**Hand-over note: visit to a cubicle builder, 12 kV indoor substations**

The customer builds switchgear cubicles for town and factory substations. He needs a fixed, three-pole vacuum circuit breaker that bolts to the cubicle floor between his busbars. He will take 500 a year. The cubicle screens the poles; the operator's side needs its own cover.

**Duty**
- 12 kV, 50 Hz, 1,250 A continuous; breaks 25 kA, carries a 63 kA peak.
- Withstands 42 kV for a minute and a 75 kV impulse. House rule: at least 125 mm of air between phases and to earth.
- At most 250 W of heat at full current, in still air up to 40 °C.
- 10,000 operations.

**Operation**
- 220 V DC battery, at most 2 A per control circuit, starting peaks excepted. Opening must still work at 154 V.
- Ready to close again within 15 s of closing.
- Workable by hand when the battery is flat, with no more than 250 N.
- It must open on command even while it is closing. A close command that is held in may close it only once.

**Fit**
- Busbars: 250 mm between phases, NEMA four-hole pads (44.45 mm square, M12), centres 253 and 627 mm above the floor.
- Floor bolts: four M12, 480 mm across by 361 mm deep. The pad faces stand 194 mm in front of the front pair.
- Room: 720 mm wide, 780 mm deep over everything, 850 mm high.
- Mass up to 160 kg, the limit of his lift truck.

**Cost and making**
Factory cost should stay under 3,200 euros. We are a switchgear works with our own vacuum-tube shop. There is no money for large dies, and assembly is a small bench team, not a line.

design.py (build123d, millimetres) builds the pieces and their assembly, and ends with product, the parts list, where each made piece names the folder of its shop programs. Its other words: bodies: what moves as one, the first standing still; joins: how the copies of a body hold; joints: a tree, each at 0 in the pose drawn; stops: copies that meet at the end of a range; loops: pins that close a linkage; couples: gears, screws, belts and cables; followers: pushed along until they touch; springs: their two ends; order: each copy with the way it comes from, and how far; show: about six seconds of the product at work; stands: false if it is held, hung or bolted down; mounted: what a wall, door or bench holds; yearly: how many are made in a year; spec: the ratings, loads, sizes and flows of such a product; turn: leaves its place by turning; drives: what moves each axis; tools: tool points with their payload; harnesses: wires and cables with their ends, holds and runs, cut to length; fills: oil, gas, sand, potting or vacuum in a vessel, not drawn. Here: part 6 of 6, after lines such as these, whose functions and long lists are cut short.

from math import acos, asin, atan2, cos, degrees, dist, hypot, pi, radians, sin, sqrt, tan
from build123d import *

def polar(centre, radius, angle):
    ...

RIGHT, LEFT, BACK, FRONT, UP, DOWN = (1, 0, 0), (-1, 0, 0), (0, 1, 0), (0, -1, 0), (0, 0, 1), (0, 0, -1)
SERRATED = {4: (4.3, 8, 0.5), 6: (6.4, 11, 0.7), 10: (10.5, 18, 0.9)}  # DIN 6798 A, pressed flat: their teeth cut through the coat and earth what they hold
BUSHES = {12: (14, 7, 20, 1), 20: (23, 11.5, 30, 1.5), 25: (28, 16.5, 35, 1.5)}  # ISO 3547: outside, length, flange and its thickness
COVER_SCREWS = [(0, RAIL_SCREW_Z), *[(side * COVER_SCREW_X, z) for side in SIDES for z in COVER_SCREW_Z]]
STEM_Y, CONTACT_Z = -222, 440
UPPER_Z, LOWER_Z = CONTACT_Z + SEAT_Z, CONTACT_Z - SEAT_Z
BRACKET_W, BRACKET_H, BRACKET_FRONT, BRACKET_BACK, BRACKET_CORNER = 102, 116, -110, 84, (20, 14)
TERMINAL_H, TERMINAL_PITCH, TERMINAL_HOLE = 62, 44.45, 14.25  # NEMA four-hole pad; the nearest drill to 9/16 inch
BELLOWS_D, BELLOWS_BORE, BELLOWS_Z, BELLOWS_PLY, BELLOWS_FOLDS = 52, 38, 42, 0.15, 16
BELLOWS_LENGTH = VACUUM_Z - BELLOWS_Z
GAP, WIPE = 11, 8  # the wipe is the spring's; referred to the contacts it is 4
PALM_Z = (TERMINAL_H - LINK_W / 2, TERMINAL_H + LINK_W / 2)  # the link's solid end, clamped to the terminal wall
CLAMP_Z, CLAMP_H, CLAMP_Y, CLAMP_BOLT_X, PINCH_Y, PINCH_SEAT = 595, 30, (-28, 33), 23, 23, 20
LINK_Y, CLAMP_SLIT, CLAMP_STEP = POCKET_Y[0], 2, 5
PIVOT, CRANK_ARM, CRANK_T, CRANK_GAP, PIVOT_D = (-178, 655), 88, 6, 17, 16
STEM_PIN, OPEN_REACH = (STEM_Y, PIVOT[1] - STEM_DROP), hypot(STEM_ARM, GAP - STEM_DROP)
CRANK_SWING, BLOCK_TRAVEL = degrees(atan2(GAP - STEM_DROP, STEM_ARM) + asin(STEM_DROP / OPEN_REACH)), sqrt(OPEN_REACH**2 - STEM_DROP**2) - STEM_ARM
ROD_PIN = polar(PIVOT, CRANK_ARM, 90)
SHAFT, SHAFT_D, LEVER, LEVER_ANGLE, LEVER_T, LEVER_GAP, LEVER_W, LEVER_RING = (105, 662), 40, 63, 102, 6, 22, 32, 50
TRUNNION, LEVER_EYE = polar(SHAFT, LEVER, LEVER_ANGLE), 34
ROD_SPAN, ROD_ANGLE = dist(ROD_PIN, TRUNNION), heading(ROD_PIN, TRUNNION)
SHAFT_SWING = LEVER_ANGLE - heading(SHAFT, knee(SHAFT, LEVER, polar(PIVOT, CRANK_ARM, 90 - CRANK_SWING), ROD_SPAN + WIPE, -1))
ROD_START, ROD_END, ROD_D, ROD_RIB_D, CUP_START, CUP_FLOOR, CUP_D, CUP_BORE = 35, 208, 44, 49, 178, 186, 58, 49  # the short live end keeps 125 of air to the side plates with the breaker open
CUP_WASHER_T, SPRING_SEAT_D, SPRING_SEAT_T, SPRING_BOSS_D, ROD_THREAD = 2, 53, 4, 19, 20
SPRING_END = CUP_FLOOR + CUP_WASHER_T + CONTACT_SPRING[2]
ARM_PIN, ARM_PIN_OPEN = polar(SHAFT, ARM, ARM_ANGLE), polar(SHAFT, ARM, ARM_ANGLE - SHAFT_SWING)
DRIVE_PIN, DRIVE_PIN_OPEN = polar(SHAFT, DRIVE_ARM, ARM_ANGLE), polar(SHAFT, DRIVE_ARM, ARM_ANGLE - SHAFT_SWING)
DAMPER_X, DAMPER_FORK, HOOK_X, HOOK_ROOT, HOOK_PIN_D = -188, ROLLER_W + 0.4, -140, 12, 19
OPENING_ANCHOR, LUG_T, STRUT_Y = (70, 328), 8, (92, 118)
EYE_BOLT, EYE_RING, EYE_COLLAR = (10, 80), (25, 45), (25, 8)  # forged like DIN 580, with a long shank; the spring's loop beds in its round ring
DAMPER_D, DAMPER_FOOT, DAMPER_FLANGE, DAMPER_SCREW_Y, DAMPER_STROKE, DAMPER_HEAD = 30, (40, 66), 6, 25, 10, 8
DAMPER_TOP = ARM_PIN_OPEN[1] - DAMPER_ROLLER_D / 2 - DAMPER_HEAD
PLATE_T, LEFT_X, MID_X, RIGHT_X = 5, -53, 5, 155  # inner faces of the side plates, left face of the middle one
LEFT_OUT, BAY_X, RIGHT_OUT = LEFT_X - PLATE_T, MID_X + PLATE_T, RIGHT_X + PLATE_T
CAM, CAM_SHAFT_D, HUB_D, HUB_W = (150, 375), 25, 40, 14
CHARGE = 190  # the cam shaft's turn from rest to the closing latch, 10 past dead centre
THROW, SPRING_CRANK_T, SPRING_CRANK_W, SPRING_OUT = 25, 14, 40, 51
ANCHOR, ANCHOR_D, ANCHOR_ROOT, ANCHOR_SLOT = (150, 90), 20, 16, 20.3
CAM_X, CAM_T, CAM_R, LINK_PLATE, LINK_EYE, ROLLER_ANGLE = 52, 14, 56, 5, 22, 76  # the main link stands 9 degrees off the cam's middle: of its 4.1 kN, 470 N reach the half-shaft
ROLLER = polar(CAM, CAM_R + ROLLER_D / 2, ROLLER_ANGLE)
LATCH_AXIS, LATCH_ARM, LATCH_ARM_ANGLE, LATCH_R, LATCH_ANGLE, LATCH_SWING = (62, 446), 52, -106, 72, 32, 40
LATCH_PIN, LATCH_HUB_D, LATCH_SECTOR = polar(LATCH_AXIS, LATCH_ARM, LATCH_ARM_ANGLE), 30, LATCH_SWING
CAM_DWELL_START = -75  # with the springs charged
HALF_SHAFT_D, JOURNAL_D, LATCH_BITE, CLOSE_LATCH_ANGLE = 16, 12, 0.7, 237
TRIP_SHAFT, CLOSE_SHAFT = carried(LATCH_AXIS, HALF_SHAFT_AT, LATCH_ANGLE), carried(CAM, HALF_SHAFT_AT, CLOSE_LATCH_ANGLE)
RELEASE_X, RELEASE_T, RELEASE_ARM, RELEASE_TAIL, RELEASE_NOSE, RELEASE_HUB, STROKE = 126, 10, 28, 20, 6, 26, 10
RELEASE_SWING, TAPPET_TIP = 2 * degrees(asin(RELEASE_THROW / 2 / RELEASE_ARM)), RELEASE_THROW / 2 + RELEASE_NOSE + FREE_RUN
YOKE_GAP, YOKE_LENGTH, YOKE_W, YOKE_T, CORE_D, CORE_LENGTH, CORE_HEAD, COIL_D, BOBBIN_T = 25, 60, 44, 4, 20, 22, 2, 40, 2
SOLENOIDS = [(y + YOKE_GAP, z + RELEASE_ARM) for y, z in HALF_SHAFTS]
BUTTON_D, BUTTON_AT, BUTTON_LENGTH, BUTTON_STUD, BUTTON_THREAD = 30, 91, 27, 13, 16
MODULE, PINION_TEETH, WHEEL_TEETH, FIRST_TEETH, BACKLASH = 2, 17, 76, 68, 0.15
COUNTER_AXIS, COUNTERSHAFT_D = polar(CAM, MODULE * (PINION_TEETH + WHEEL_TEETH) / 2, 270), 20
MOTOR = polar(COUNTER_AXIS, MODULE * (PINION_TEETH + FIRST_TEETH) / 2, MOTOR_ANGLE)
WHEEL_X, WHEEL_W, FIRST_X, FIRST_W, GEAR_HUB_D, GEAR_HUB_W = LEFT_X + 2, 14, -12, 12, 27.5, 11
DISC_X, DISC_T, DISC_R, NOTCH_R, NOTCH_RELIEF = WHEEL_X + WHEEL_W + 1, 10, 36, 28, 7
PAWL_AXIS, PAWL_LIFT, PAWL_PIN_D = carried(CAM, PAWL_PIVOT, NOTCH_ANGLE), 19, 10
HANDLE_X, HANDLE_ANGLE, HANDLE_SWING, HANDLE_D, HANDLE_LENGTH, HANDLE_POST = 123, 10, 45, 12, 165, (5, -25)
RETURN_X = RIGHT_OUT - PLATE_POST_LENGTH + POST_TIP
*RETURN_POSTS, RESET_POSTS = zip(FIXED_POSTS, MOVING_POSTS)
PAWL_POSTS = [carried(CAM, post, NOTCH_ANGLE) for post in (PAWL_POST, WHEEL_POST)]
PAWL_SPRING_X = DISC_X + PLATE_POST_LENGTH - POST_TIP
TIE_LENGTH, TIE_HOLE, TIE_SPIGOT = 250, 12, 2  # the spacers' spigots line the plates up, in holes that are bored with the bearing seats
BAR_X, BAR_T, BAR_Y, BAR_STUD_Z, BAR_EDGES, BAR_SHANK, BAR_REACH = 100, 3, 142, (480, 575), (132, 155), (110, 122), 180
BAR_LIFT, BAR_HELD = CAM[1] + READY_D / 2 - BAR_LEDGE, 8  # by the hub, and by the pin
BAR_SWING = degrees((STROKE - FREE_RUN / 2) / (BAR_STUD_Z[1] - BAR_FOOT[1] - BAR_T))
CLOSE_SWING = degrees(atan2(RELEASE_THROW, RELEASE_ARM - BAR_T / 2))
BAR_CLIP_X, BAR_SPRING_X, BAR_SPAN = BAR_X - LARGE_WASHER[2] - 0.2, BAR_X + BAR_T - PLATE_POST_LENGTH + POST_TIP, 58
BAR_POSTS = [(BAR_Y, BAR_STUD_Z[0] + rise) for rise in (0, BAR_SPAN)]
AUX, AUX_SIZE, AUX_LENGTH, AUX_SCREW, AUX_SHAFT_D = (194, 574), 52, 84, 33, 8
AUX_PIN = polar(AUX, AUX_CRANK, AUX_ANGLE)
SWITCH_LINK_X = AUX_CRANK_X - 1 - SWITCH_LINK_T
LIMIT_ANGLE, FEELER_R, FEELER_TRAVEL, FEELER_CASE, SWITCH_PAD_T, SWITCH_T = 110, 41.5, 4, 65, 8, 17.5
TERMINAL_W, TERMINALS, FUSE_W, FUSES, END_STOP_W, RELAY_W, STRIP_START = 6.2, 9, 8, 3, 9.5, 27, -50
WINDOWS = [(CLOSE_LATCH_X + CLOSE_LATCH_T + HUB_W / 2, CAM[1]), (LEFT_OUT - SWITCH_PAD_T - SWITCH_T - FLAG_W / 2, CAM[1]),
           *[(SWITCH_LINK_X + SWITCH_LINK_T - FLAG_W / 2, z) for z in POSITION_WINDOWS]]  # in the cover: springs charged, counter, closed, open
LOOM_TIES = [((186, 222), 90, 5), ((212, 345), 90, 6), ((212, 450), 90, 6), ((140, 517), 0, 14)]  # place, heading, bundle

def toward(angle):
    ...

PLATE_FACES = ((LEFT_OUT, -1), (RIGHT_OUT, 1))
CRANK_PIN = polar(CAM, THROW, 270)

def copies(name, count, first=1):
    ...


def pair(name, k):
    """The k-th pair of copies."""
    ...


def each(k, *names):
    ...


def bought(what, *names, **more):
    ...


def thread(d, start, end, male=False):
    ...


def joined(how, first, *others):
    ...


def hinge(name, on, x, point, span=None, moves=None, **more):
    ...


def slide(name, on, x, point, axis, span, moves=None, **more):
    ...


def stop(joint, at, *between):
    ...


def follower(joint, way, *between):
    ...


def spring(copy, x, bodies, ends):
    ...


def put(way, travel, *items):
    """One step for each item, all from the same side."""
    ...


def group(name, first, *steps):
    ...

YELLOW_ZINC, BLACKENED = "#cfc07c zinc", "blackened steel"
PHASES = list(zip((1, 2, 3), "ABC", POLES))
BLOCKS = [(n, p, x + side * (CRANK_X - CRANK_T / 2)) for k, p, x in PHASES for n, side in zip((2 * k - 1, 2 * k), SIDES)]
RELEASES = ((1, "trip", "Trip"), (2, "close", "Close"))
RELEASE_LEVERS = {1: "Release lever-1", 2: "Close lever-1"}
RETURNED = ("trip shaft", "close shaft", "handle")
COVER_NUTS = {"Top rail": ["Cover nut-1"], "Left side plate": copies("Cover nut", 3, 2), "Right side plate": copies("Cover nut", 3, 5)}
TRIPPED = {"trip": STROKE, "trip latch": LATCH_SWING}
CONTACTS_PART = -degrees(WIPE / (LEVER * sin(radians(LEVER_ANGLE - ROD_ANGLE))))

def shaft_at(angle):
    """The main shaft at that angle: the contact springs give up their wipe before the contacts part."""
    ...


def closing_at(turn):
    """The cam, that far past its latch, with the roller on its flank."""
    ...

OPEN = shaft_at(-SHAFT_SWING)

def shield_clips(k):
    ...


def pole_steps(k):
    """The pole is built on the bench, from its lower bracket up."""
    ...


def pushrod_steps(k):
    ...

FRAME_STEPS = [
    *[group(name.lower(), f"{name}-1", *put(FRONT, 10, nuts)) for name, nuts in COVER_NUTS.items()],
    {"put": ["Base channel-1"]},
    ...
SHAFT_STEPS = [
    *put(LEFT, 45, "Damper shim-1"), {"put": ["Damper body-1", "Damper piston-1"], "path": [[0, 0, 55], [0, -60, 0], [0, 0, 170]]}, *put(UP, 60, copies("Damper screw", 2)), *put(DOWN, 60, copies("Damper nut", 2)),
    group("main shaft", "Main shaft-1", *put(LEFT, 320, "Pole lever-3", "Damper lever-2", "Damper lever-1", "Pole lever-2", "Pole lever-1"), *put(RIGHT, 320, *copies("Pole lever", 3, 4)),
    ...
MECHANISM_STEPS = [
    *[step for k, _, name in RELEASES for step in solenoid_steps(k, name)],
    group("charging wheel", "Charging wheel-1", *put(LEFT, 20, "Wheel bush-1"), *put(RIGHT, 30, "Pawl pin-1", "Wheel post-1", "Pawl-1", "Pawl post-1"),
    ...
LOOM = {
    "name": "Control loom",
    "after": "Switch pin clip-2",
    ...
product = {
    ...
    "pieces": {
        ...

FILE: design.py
        **bought("fuse terminal block with a ceramic fuse 5 x 20, T 1 A, 300 V DC", "Motor fuse", finish="grey plastic", material="PA6 V0", grams=13),
        **bought("fuse terminal block with a ceramic fuse 5 x 20, T 4 A, 300 V DC", "Coil fuse", finish="grey plastic", material="PA6 V0", grams=13),
        **bought("polyurethane buffer sleeve 55 x 20 x 25, 90 Shore A", "Latch buffer", finish="black rubber", material="rubber PU", grams=64),
        **bought("rail end stop", "End stop", finish="grey plastic", material="PA6 V0", grams=9),
        **bought("anti-pumping relay 220 V DC, 2 changeover, on a rail socket", "Relay", finish="black plastic", material="PA6 V0", grams=85),
        **bought("rubber grommet 7 x 10 for 5 mm plate", "Grommet", finish="black rubber", material="rubber", grams=1),
        **bought("self-adhesive cable tie mount 20 x 20", "Tie mount", finish="black plastic", material="PA6 V0", grams=1),
        **bought("self-adhesive printed warning plate 68 x 36 x 1", "Warning plate", finish="yellow paint", material="aluminium 6061-T6", grams=7),
        **bought("yoke needle roller NATR10", "Cam roller", finish="steel", material="steel", grams=65),
        **bought("yoke needle roller NATR12", "Damper roller", finish="steel", material="steel", grams=70),
        **bought("drawn cup needle bearing HK1212", "Sheave bearing", finish="steel", material="steel", grams=9),
        **bought("drawn cup roller clutch with bearings HFL2026", "Handle clutch", "Backstop", finish="steel", material="steel", grams=30),
        **{name: {"bought": f"PTFE-lined flanged bush ISO 3547 {bore}x{BUSHES[bore][0]}x{BUSHES[bore][1]}", "finish": "steel", "material": "steel"}
           for name, bore in (("Latch bush", JOURNAL_D), ("Countershaft bush", COUNTERSHAFT_D), ("Wheel bush", CAM_SHAFT_D))},
        **bought("PTFE-lined bush ISO 3547 20x23x10", "Plunger bush", finish="steel", material="steel"),
        **bought("zirconium getter strip", "Getter", finish="steel", material="steel", grams=0.3),
        **bought("BEARING 6205", "Main bearing inner", "Main bearing outer"),
        **bought("BEARING 6005", "Cam bearing inner", "Cam bearing outer"),
        **bought("one-way sprag clutch ball bearing CSK25P, 105 N m", "Sprag bearing inner", "Sprag bearing outer", finish="steel", material="steel"),
        **bought("parallel key DIN 6885-3 A 8x5x25", "Cam shaft key", finish="steel", material="steel"),
        **bought("forged eye bolt with long shank M10x80", "Tension bolt", finish=YELLOW_ZINC, material="steel", threads=[thread(10, -EYE_RING[1] / 2 - EYE_BOLT[1], -EYE_RING[1] / 2, True)]),
        **bought("ball knob DIN 319 32 M8", "Handle knob", finish="black plastic", material="bakelite", grams=22, threads=[thread(8, 0, 15)]),
        **bought("grooved pin with neck DIN 1469 5x20", "Plate post", "Pawl post", "Bar post", finish="steel", material="steel", grams=3),
        **bought("grooved pin with neck DIN 1469 5x25", "Lever post", finish="steel", material="steel", grams=3.8),
        **bought("grooved pin with neck DIN 1469 5x30", "Wheel post", finish="steel", material="steel", grams=4.5),
        **bought("conical spring washer DIN 6796 16", "Post washer", "Bracket washer", "Stem washer", finish=YELLOW_ZINC, material="spring steel", grams=30),
        **bought("conical spring washer DIN 6796 8", "Clamp washer", "Pinch washer", "Tie washer", finish=YELLOW_ZINC, material="spring steel", grams=3),
        **{name: {"bought": f"serrated lock washer DIN 6798 A {SERRATED[d][0]}", "finish": YELLOW_ZINC, "material": "spring steel"}
           for name, d in (("Yoke washer", 4), ("Cover washer", 6), ("Mount washer", 10))},
        **bought("heavy washer DIN 7349 5.3", "Pad washer", finish=YELLOW_ZINC, material="steel"),
        **bought("large washer ISO 7093 6.4", "Bar washer", finish=YELLOW_ZINC, material="steel"),
        **bought("clamping washer DIN 6340 8.4", "Draw washer", finish=BLACKENED, material="steel"),
        **bought("spring washer DIN 127 B12", "Terminal lock washer", "Housing lock washer", "Earth lock washer", finish=YELLOW_ZINC, material="spring steel", grams=4),
        # Each screw that has no spring washer or lock nut goes in with medium thread locker
        **{name: {"bought": size, "finish": YELLOW_ZINC} for size, names in {
            "ISO4017 M16x80": ["Stem bolt"], "ISO4017 M16x40": ["Bracket bolt"], "ISO4017 M16x30": ["Post bolt"], "ISO4017 M12x55": ["Terminal bolt"],
            "ISO4017 M12x40": ["Earth bolt"], "ISO4017 M12x25": ["Housing bolt"], "ISO4017 M10x25": ["Mount bolt"], "ISO4017 M8x25": ["Clamp bolt"],
            "ISO4017 M8x70": ["Draw bolt"], "ISO4017 M5x20": ["Pivot lock screw"], "ISO4017 M5x16": ["Top plate screw"], "ISO4762 M5x50": ["Motor screw"],
            "ISO4762 M12x35": ["Stay screw"], "ISO4762 M10x25": ["Centre screw"], "ISO4762 M8x55": ["Pinch screw"], "ISO4762 M6x20": ["Damper screw"], "ISO4762 M5x16": ["Sprag housing screw", "Pad screw"],
            "ISO4762 M5x12": ["Bar stud screw"], "ISO4762 M5x8": ["Cam housing screw", "Backstop screw", "Auxiliary screw", "Rail screw", "Guard screw"],
            "ISO4762 M4x25": ["Switch screw"], "ISO4762 M4x10": ["Yoke screw"], "ISO4762 M4x8": ["Flag screw"], "ISO7045 M6x12": ["Cover screw"], f"ROD M8x{TIE_LENGTH}": ["Tie rod"],
            "ISO4032 M12": ["Eye locknut", "Wipe nut", "Earth nut"], "ISO4032 M10": ["Tension nut"], "ISO4032 M8": ["Pinch nut"],
            "ISO4035 M12": ["Stem locknut", "Rod locknut", "Wipe locknut"], "CLINCH M6": ["Cover nut"],
            "ISO7040 M10": ["Mount nut"], "ISO7040 M8": ["Tie nut", "Lifter nut"], "ISO7040 M6": ["Damper nut"],
            "ISO7089 M12": ["Terminal washer", "Housing washer", "Earth washer", "Eye washer"],
            "ISO7089 M20": ["Handle washer"], "ISO7089 M10": ["Tension washer"], "ISO7089 M5": ["Top plate washer", "Guard washer"],
        }.items() for name in names},
        **{name: {"bought": f"DIN6799 {groove}", "finish": BLACKENED} for groove, names in {
            10: ["Damper pin clip", "Sheave clip"], 8: ["Stem pin clip", "Pawl clip", "Arm pin clip", "Link pin clip"], 6: ["Switch pin clip"], 5: ["Plunger clip", "Bar clip"],
        }.items() for name in names},
        **bought("spring steel safety clip SL 12", "Rod pin clip", finish=BLACKENED, material="spring steel", flexible=True),
        **bought("spring steel safety clip SL 16", "Trunnion clip", finish=BLACKENED, material="spring steel", flexible=True),
        **bought("ISO2338 6x65", "Lift pin"), **bought("ISO2338 4x26", "Anchor keeper"),
        **{name: {"bought": f"slotted spring pin ISO 8752 {size}", "finish": BLACKENED, "material": "spring steel"} for size, names in {
            "8x40": ["Cam shaft pin"], "8x12": ["Mount pin"], "5x28": ["Gear pin"], "4x26": ["Motor pin", "Lever pin", "Release pin", "Handle keeper"], "3x16": ["Spindle pin"],
        }.items() for name in names},
    },
    "bodies": {
        "frame": [],
        "main shaft": [*each(1, "Main shaft", "Drive arm", "Switch arm", "Damper pin", "Damper roller", "Damper pin clip", "Switch pin", "Switch pin clip"),
                       *copies("Pole lever", 6), *copies("Damper lever", 2), *copies("Main bearing inner", 2)],
        **{f"stem {p}": [*each(k, "Moving stem", "Moving contact", "Bellows shield", "Stem clamp", "Pinch screw", "Pinch nut", "Guide rod", "Stem locknut", "Stem pin"),
                         *pair("Pinch washer", k), *pair("Clamp washer", k), *pair("Clamp bolt", k), *pair("Stem pin clip", k)] for k, p, _ in PHASES},
        **{f"block {n}": [f"Slide block-{n}"] for n, _, _ in BLOCKS},
        **{f"crank {p}": [*pair("Crank plate", k), *each(k, "Crank web", "Rod pin"), *pair("Rod pin clip", k)] for k, p, _ in PHASES},
        **{f"pushrod {p}": [*each(k, "Pushrod", "Rod eye", "Eye washer", "Eye locknut", "Spring rod", "Cup washer", "Rod locknut", "Contact spring", "Wipe nut", "Wipe locknut"), *pair("Pushrod insert", k)] for k, p, _ in PHASES},
        **{f"trunnion {p}": [*each(k, "Trunnion", "Spring seat"), *pair("Trunnion clip", k)] for k, p, _ in PHASES},
        "main link": [*copies("Main link", 2), "Link web-1", "Lift pin-1", "Cam roller-1", "Link pin-1", *pair("Link pin clip", 1), "Arm pin-1", *copies("Arm pin clip", 2)],
        "guide link": [*copies("Guide link", 2), "Link pin-2", *pair("Link pin clip", 2), *copies("Link spacer", 2)],
        "trip latch": ["Trip latch-1", "Latch shaft-1", "Reset arm-1", *copies("Lever pin", 2), "Lever post-4"],
        **{f"{word} shaft": [f"{name} shaft-1", RELEASE_LEVERS[k], *each(k, "Release pin", "Lever post")] for k, word, name in RELEASES},
        **{f"{word} plunger": [*each(k, "Plunger", "Tappet", "Plunger clip"), f"{name} button-1"] for k, word, name in RELEASES},
        "charging wheel": each(1, "Charging wheel", "Wheel bush", "Pawl pin", "Pawl clip", "Wheel post", "Pawl spring"),
        "pawl": ["Pawl-1", "Pawl post-1"],
        "cam shaft": [*each(1, "Cam shaft", "Closing cam", "Closing latch", "Charge flag", "Drive disc"), *copies("Flag screw", 2), *copies("Spring crank", 2), *copies("Crank pin", 2),
                      *copies("Spring sheave", 2), *copies("Sheave bearing", 2), *copies("Sheave clip", 2), *copies("Cam shaft pin", 5), *copies("Cam bearing inner", 2), "Sprag bearing inner-1", "Cam shaft key-1"],
        "countershaft": [*each(1, "Countershaft", "Charging pinion", "First wheel"), *copies("Gear pin", 2), *copies("Handle washer", 2), *copies("Handle keeper", 2)],
        "motor": each(1, "Motor shaft", "Motor pinion", "Motor pin"),
        "handle": [*each(1, "Handle hub", "Handle clutch", "Charging handle", "Handle knob"), "Lever post-3"],
        "damper": ["Damper piston-1"],
        "auxiliary switch": [*each(1, "Auxiliary spindle", "Switch crank", "Spindle pin"), *each(2, "Switch pin", "Switch pin clip")],
        "switch link": ["Switch link-1"],
        "interlock": ["Interlock bar-1", "Bar post-1"],
        "limit switch": ["Limit plunger-1"],
        "counter": ["Counter plunger-1"],
    },
    "joins": [
        # MIG fillets and butts of the frame, the main shaft and the cranks
        *[join for k, side in ((1, "Left"), (2, "Right")) for join in (
            *joined("weld", f"Base channel-{k}", *each(1, "Front angle", "Middle angle", "Rear angle", f"{side} side plate"), f"Gusset-{k}"),
            *joined("weld", f"{side} side plate-1", *each(1, "Lower beam", "Upper beam", "Top rail"), f"Gusset-{k}"),
            *joined("weld", f"{side} upright-1", "Middle angle-1", "Lower beam-1"), *joined("weld", f"Upper upright-{k}", "Lower beam-1", "Upper beam-1"))],
        ["Damper shelf-1", "Upper beam-1", "weld"], *joined("weld", "Spring lug-1", "Lower beam-1", "Damper shelf-1", "Spring bracket-1"),
        ["Earth pad-1", "Rear angle-1", "weld"], *joined("weld", "Right side plate-1", *copies("Rail lug", 2)),
        *joined("weld", "Cover-1", *copies("Cover stiffener", 2)), *joined("glue", "Cover-1", *copies("Window pane", len(WINDOWS))),  # spot welds; acrylic tape
        *joined("weld", "Main shaft-1", *copies("Pole lever", 6), *copies("Damper lever", 2), "Drive arm-1", "Switch arm-1"),
        *[join for k, _, _ in PHASES for join in joined("weld", f"Crank web-{k}", *pair("Crank plate", k))], *joined("weld", "Link web-1", *copies("Main link", 2)),
        *[[f"{body}-{k}", copy, "overmould"] for body, insert_name, count in (("Post insulator", "Post insert", 6), ("Stay rod", "Stay insert", 6), ("Pushrod", "Pushrod insert", 3))
          for k in range(1, count + 1) for copy in pair(insert_name, k)],
        # The bellows is also brazed to its shield on the moving stem
        *[join for k, _, _ in PHASES for join in (
            *joined("braze", f"Fixed stem-{k}", *each(k, "Fixed contact", "Fixed end plate")), *joined("braze", f"Moving stem-{k}", *each(k, "Moving contact", "Bellows shield")),
            [f"Exhaust tube-{k}", f"Fixed end plate-{k}", "braze"], [f"Getter-{k}", f"Fixed end plate-{k}", "weld"], [f"Bellows-{k}", f"Moving end plate-{k}", "braze"],
            *joined("braze", f"Centre ring-{k}", *shield_clips(k)), *joined("braze", f"Main shield-{k}", *shield_clips(k)), *joined("glue", f"Centre ring-{k}", *pair("Glass envelope", k)),
            *[join for n, plate in ((2 * k - 1, f"Fixed end plate-{k}"), (2 * k, f"Moving end plate-{k}")) for join in (
                [f"End shield-{n}", plate, "braze"], [f"Seal ring-{n}", plate, "weld"], [*each(n, "Glass envelope", "Seal ring"), "glue"], [f"Interrupter seat-{n}", plate, "glue"])],
            [*each(k, "Rod bush", "Top plate"), "snap"], [f"Stem clamp-{k}", f"Moving stem-{k}", "clamp"], [*each(k, "Guide bush", "Moving end plate"), "glue"])],
        # Grooved pins and the cam shaft's j5 bearing seats are drawn at their nominal size
        *[[a, b, "press"] for a, b in (
            *[(f"Main bearing inner-{k}", "Main shaft-1") for k in (1, 2)], ("Main bearing outer-2", "Shaft housing-1"),
            *[(f"Cam bearing inner-{k}", "Cam shaft-1") for k in (1, 2)], *[each(k, "Cam bearing outer", "Cam housing") for k in (1, 2)],
            each(1, "Sprag bearing inner", "Cam shaft"), each(1, "Sprag bearing outer", "Sprag housing"),
            *[each(k, *names) for k in (1, 2) for names in (("Crank pin", "Spring crank"), ("Sheave bearing", "Spring sheave"), ("Plunger bush", "Solenoid yoke"), ("Tappet", "Plunger"))],
            *[each(1, *names) for names in (("Switch pin", "Switch arm"), ("Backstop", "Backstop housing"), ("Handle clutch", "Handle hub"),
                                            ("Pawl post", "Pawl"), ("Motor pin", "Motor shaft"), ("Spindle pin", "Auxiliary spindle"), ("Bar post", "Interlock bar"), ("Countershaft bush", "Left plate"))],
            ("Switch pin-2", "Switch crank-1"), ("Lever post-3", "Handle hub-1"), ("Lever post-4", "Reset arm-1"),
            *zip(copies("Lever post", 2), RELEASE_LEVERS.values()), *zip(copies("Mount pin", 2), each(1, "Left plate", "Right plate")), *[("Lift pin-1", link) for link in copies("Main link", 2)],
            *zip(copies("Release pin", 2) + copies("Lever pin", 2), each(1, "Trip shaft", "Close shaft", "Latch shaft", "Latch shaft")))],
        *joined("press", "Charging wheel-1", *each(1, "Wheel bush", "Pawl pin", "Wheel post")), *joined("press", "Cam shaft-1", *copies("Cam shaft pin", 5)),
        *joined("press", "Countershaft-1", *copies("Gear pin", 2), *copies("Handle keeper", 2)), *joined("press", "Anchor rod-1", *copies("Anchor keeper", 2)),
        *joined("press", "Middle plate-1", *copies("Latch bush", 3), "Countershaft bush-2"), *joined("press", "Right plate-1", *copies("Latch bush", 3, 4), *copies("Plate post", 4)),
        *[[*each(k, "Coil winding", "Coil bobbin"), "glue"] for k in (1, 2)],  # wound on and varnished
        *[[*each(k, "Coil bobbin", "Solenoid yoke"), "glue"] for k in (1, 2)],  # epoxy on both cheeks
        *[[*each(k, "Solenoid core", "Solenoid yoke"), "stake"] for k in (1, 2)],
        *[join for k, _, _ in PHASES for pin in ("Rod pin", "Trunnion") for join in joined("snap", f"{pin}-{k}", *pair(f"{pin} clip", k))],
        *joined("snap", "Terminal rail-1", "Motor fuse-1", *copies("Coil fuse", 2), *copies("Terminal block", TERMINALS - 1), "Earth terminal-1", *copies("End stop", 2), "Relay-1"),
        *[join for name, nuts in COVER_NUTS.items() for join in joined("press", f"{name}-1", *nuts)], ["Latch buffer-1", "Buffer spacer-1", "glue"],
        *joined("glue", "Right plate-1", *copies("Tie mount", len(LOOM_TIES))), ["Warning plate-1", "Left plate-1", "glue"],
    ],
    "joints": [
        hinge("charge", "frame", WHEEL_X + WHEEL_W / 2, CAM, moves="charging wheel", after={**TRIPPED, **OPEN, "close": STROKE}),
        hinge("release", "charging wheel", WHEEL_X + WHEEL_W / 2, CAM, moves="cam shaft", after={**TRIPPED, **OPEN, "close": STROKE}),  # how far the cam shaft, in the plates' bearings, runs ahead of the pawl
        hinge("pawl", "charging wheel", DISC_X + DISC_T / 2, PAWL_AXIS, [-PAWL_LIFT, 0]),
        hinge("countershaft", "frame", MID_X, COUNTER_AXIS),
        hinge("motor", "frame", BAY_X, MOTOR),
        hinge("handle", "frame", HANDLE_X, COUNTER_AXIS, [-HANDLE_SWING, 0]),  # it rides on the countershaft, which its clutch turns on the down stroke
        slide("trip", "frame", RELEASE_X, SOLENOIDS[0], FRONT, [0, STROKE], "trip plunger"),
        slide("close", "frame", RELEASE_X, SOLENOIDS[1], FRONT, [0, STROKE], "close plunger", after={**TRIPPED, **OPEN, "charge": CHARGE}),
        hinge("trip shaft", "frame", CAM_X, TRIP_SHAFT, [0, RELEASE_SWING]),
        hinge("close shaft", "frame", CAM_X, CLOSE_SHAFT, [0, CLOSE_SWING]),
        # With the breaker open and charged, the latch goes on to -4.5, where the roller meets the cam's pocket
        hinge("trip latch", "frame", CAM_X, LATCH_AXIS, [0, LATCH_SWING], after={"trip": STROKE, **shaft_at(0)}, holds_by=["Trip latch-1", "Trip shaft-1"]),
        hinge("guide link", "trip latch", CAM_X, LATCH_PIN),
        hinge("main shaft", "frame", 0, SHAFT, [-SHAFT_SWING, 0], after={**TRIPPED, **{f"wipe {p}": 0 for _, p, _ in PHASES}}, holds_by=["Cam roller-1", "Closing cam-1"]),
        hinge("main link", "main shaft", CAM_X, DRIVE_PIN),
        *[joint for _, p, x in PHASES for joint in (
            hinge(f"trunnion {p}", "main shaft", x, TRUNNION),
            slide(f"wipe {p}", f"trunnion {p}", x, TRUNNION, toward(ROD_ANGLE + 180), [0, WIPE], f"pushrod {p}", after={**TRIPPED, "main shaft": CONTACTS_PART}),
            hinge(f"crank {p}", "frame", x, PIVOT),
            slide(f"contact {p}", "frame", x, (STEM_Y, UPPER_Z), UP, [0, GAP], f"stem {p}"))],
        *[slide(f"block {n}", f"crank {p}", x, STEM_PIN, FRONT, [-0.1, BLOCK_TRAVEL]) for n, p, x in BLOCKS],
        slide("damper", "frame", DAMPER_X, (ARM_PIN_OPEN[0], DAMPER_TOP), DOWN, [0, DAMPER_STROKE]),
        hinge("switch link", "main shaft", SWITCH_LINK_X, ARM_PIN),
        hinge("auxiliary switch", "frame", RIGHT_OUT, AUX),
        {"name": "interlock", "type": "turn-slide", "on": "frame", "moves": "interlock", "at": [BAR_X, BAR_Y, BAR_STUD_Z[1] + BAR_LIFT], "axis": UP, "about": RIGHT,
         "range": {"slide": [-BAR_LIFT - 1, 0], "turn": [-BAR_SWING, 0]}},
        slide("limit switch", "frame", RIGHT_OUT + SWITCH_PAD_T + SWITCH_T / 2, polar(CAM, FEELER_CASE, LIMIT_ANGLE), toward(LIMIT_ANGLE), [0, FEELER_TRAVEL]),
        slide("counter", "frame", LEFT_OUT - SWITCH_PAD_T - SWITCH_T / 2, polar(CAM, FEELER_CASE, 0), BACK, [0, FEELER_TRAVEL]),
    ],
    "loops": [
        {"between": ["main link", "guide link"], "at": [CAM_X, *ROLLER], "axis": RIGHT},
        {"between": ["switch link", "auxiliary switch"], "at": [SWITCH_LINK_X, *AUX_PIN], "axis": RIGHT},
        *[{"between": [f"pushrod {p}", f"crank {p}"], "at": [x, *ROD_PIN], "axis": RIGHT} for _, p, x in PHASES],
        *[{"between": [f"block {n}", f"stem {p}"], "at": [x, *STEM_PIN], "axis": RIGHT} for n, p, x in BLOCKS],
    ],
    "couples": [
        {"follows": "countershaft", "drive": "charge", "ratio": -WHEEL_TEETH / PINION_TEETH, "between": ["Charging pinion-1", "Charging wheel-1"]},
        {"follows": "motor", "drive": "countershaft", "ratio": -FIRST_TEETH / PINION_TEETH, "between": ["Motor pinion-1", "First wheel-1"]},
    ],
    "followers": [
        follower("trip shaft", -1, *each(1, "Release lever", "Tappet", "Solenoid yoke")),
        follower("interlock.slide", -1, "Interlock bar-1", "Closing latch-1", "Lift pin-1"),
        follower("interlock.turn", 1, "Interlock bar-1", "Tappet-2", "Bar stud-1"),
        follower("close shaft", -1, "Close lever-1", "Interlock bar-1", "Solenoid yoke-2"),
        follower("pawl", 1, "Pawl-1", "Drive disc-1", "Pawl lifter-1"),
        follower("damper", -1, "Damper piston-1", "Damper roller-1"),
        follower("limit switch", -1, "Limit plunger-1", "Spring crank-2"),
        follower("counter", -1, "Counter plunger-1", "Spring crank-1"),
    ],
    "stops": [
        *[entry for k, word, _ in RELEASES for entry in (stop(word, 0, *each(k, "Plunger clip", "Solenoid core")), stop(word, STROKE, *each(k, "Plunger", "Solenoid core")))],
        stop("trip latch", 0, "Cam roller-1", "Closing cam-1"), stop("trip latch", LATCH_SWING, "Trip latch-1", "Latch buffer-1"),
        stop("handle", 0, "Charging handle-1", "Long spacer-5"), stop("handle", -HANDLE_SWING, "Charging handle-1", "Long spacer-6"),
        stop("damper", DAMPER_STROKE, "Damper piston-1", "Damper body-1"),
        *[entry for k, p, _ in PHASES for entry in (stop(f"contact {p}", 0, *each(k, "Moving contact", "Fixed contact")), stop(f"wipe {p}", WIPE, *each(k, "Wipe nut", "Trunnion")))],
    ],
    "springs": [
        *[spring(f"Closing spring-{k}", x + way * SPRING_OUT, ("frame", "cam shaft"), (ANCHOR, CRANK_PIN)) for k, (x, way) in enumerate(PLATE_FACES, 1)],
        spring("Opening spring-1", HOOK_X, ("frame", "main shaft"), (OPENING_ANCHOR, ARM_PIN)),
        spring("Pawl spring-1", PAWL_SPRING_X, ("pawl", "charging wheel"), PAWL_POSTS),
        *[spring(f"Return spring-{k}", RETURN_X, ("frame", body), ends) for k, (body, ends) in enumerate(zip(RETURNED, RETURN_POSTS), 1)],
        spring("Reset spring-1", RETURN_X, ("frame", "trip latch"), RESET_POSTS),
        spring("Bar spring-1", BAR_SPRING_X, ("frame", "interlock"), BAR_POSTS),
        *[spring(f"Plunger spring-{k}", RELEASE_X, ("frame", f"{word} plunger"), [polar(SOLENOIDS[k - 1], along, 0) for along in (YOKE_LENGTH, BUTTON_AT)]) for k, word, _ in RELEASES],
        *[entry for k, p, x in PHASES for entry in (
            spring(f"Contact spring-{k}", x, (f"pushrod {p}", f"trunnion {p}"), [polar(ROD_PIN, s, ROD_ANGLE) for s in (CUP_FLOOR + CUP_WASHER_T, SPRING_END)]),
            spring(f"Bellows-{k}", x, (f"stem {p}", "frame"), [(STEM_Y, CONTACT_Z + BELLOWS_Z + z) for z in (0, BELLOWS_LENGTH)]),
            # The link is a limp pack of foils that only follows the stem
            spring(f"Flexible link-{k}", x, ("frame", f"stem {p}"), [(STEM_Y + LINK_Y, UPPER_Z + PALM_Z[1]), (STEM_Y + CLAMP_Y[0], CLAMP_Z)]))],
    ],
    "drives": [
        {"joint": "charge", "by": ["Motor case-1", "Motor shaft-1"], "rated": 72, "peak": 140, "speed": 30, "brake": False},  # 4.5 N m x 17.9 x 0.9; the backstop holds it
        *[{"joint": word, "by": each(k, "Coil winding", "Plunger"), "rated": 70, "peak": 105, "speed": 600, "brake": False} for k, word, _ in RELEASES],
    ],
    "tools": [{"on": f"Moving contact-{k}", "at": [x, STEM_Y, CONTACT_Z], "payload_kg": 0} for k, _, x in PHASES],
    "fills": [{"in": f"Glass envelope-{2 * k - 1}", "of": "vacuum", "litres": 1.2} for k, _, _ in PHASES],
    "harnesses": [LOOM],
    "stands": False,
    "mounted": ["Front angle-1", "Rear angle-1"],

    "order": [
        *FRAME_STEPS,
        *put(BACK, 30, "Terminal rail-1", copies("Rail screw", 2), "Motor fuse-1", *copies("Coil fuse", 2), *copies("Terminal block", TERMINALS - 1), "Earth terminal-1"),
        {"put": ["Relay-1"], "path": [[0, 10, 0], [-10, 0, 0], [0, 80, 0]]}, *put(BACK, 30, copies("End stop", 2)),
        *SHAFT_STEPS,
        *MECHANISM_STEPS,
        *[step for k, _, _ in PHASES for step in (*pushrod_steps(k), *pole_steps(k), *put(RIGHT, 40, f"Rod pin-{k}"), *put(UP, 40, pair("Rod pin clip", k)))],
        *put(FRONT, 60, copies("Terminal washer", 24), copies("Terminal lock washer", 24), copies("Terminal bolt", 24)),
        group("cover", "Cover-1", *put(FRONT, 20, copies("Cover stiffener", 2), copies("Window pane", len(WINDOWS)))),
        *put(BACK, 100, "@cover", *[copies(name, len(COVER_SCREWS)) for name in ("Cover washer", "Cover screw")]), *put(toward(HANDLE_ANGLE), 100, "Charging handle-1", "Handle knob-1"),
    ],
    "show": [
        # One stroke by hand, then the motor charges the closing springs
        {"move": {"handle": -HANDLE_SWING, "charge": HANDLE_SWING * PINION_TEETH / WHEEL_TEETH}, "seconds": 0.4},
        {"move": {"handle": 0}, "seconds": 0.3},
        {"move": {"charge": CHARGE}, "seconds": 1.3, "steady": True},
        # The latch escapes, the springs open the poles, and the linkage resets
        {"move": {"trip": STROKE}, "seconds": 0.3},
        {"move": {"trip latch": LATCH_SWING, **shaft_at(CONTACTS_PART)}, "seconds": 0.3, "steady": True},
        {"move": {"trip latch": LATCH_SWING, **OPEN}, "seconds": 0.6, "steady": True},
        {"move": {"trip latch": 0, **OPEN}, "seconds": 0.4},
        {"move": {"trip": 0}, "seconds": 0.3},
        # The closing springs turn the cam, which lifts the roller and turns the main shaft
        {"move": {"close": STROKE}, "seconds": 0.3},
        *[{"move": {**closing_at(turn), "close": STROKE if turn <= 45 else 0}, "seconds": 0.14, "steady": True} for turn in range(16, ROLLER_ANGLE - CAM_DWELL_START + 1, 15)],
        {"move": {"release": 360 - CHARGE}, "seconds": 0.25, "steady": True},
    ],
    "spec": {"volts": 12000, "amps": 1250, "hz": 50, "ka": 25, "bil_kv": 75, "watts_lost": 190, "cooling": "AN", "ip": "IP00", "grams": 125000,
             "mates": [[f"{name} bracket-{k}", "NEMA pad 4", [x, STEM_Y + BRACKET_FRONT, z], FRONT] for k, _, x in PHASES for name, z in (("Lower", LOWER_Z - TERMINAL_H), ("Upper", UPPER_Z + TERMINAL_H))] + [["Terminal rail-1", "DIN rail"]],
             # Contact force, and the pull between poles at 63 kA peak
             "loads": [{"on": "Fixed stem-2", "newtons": 2600, "way": DOWN}, *[{"on": f"{name} bracket-2", "newtons": 600, "way": RIGHT} for name in ("Lower", "Upper")]],
             "swap": {"pull": UP, "grip": "Right side plate-1", "release": "floor and terminal bolts", "live": False, "tools": True}},
}
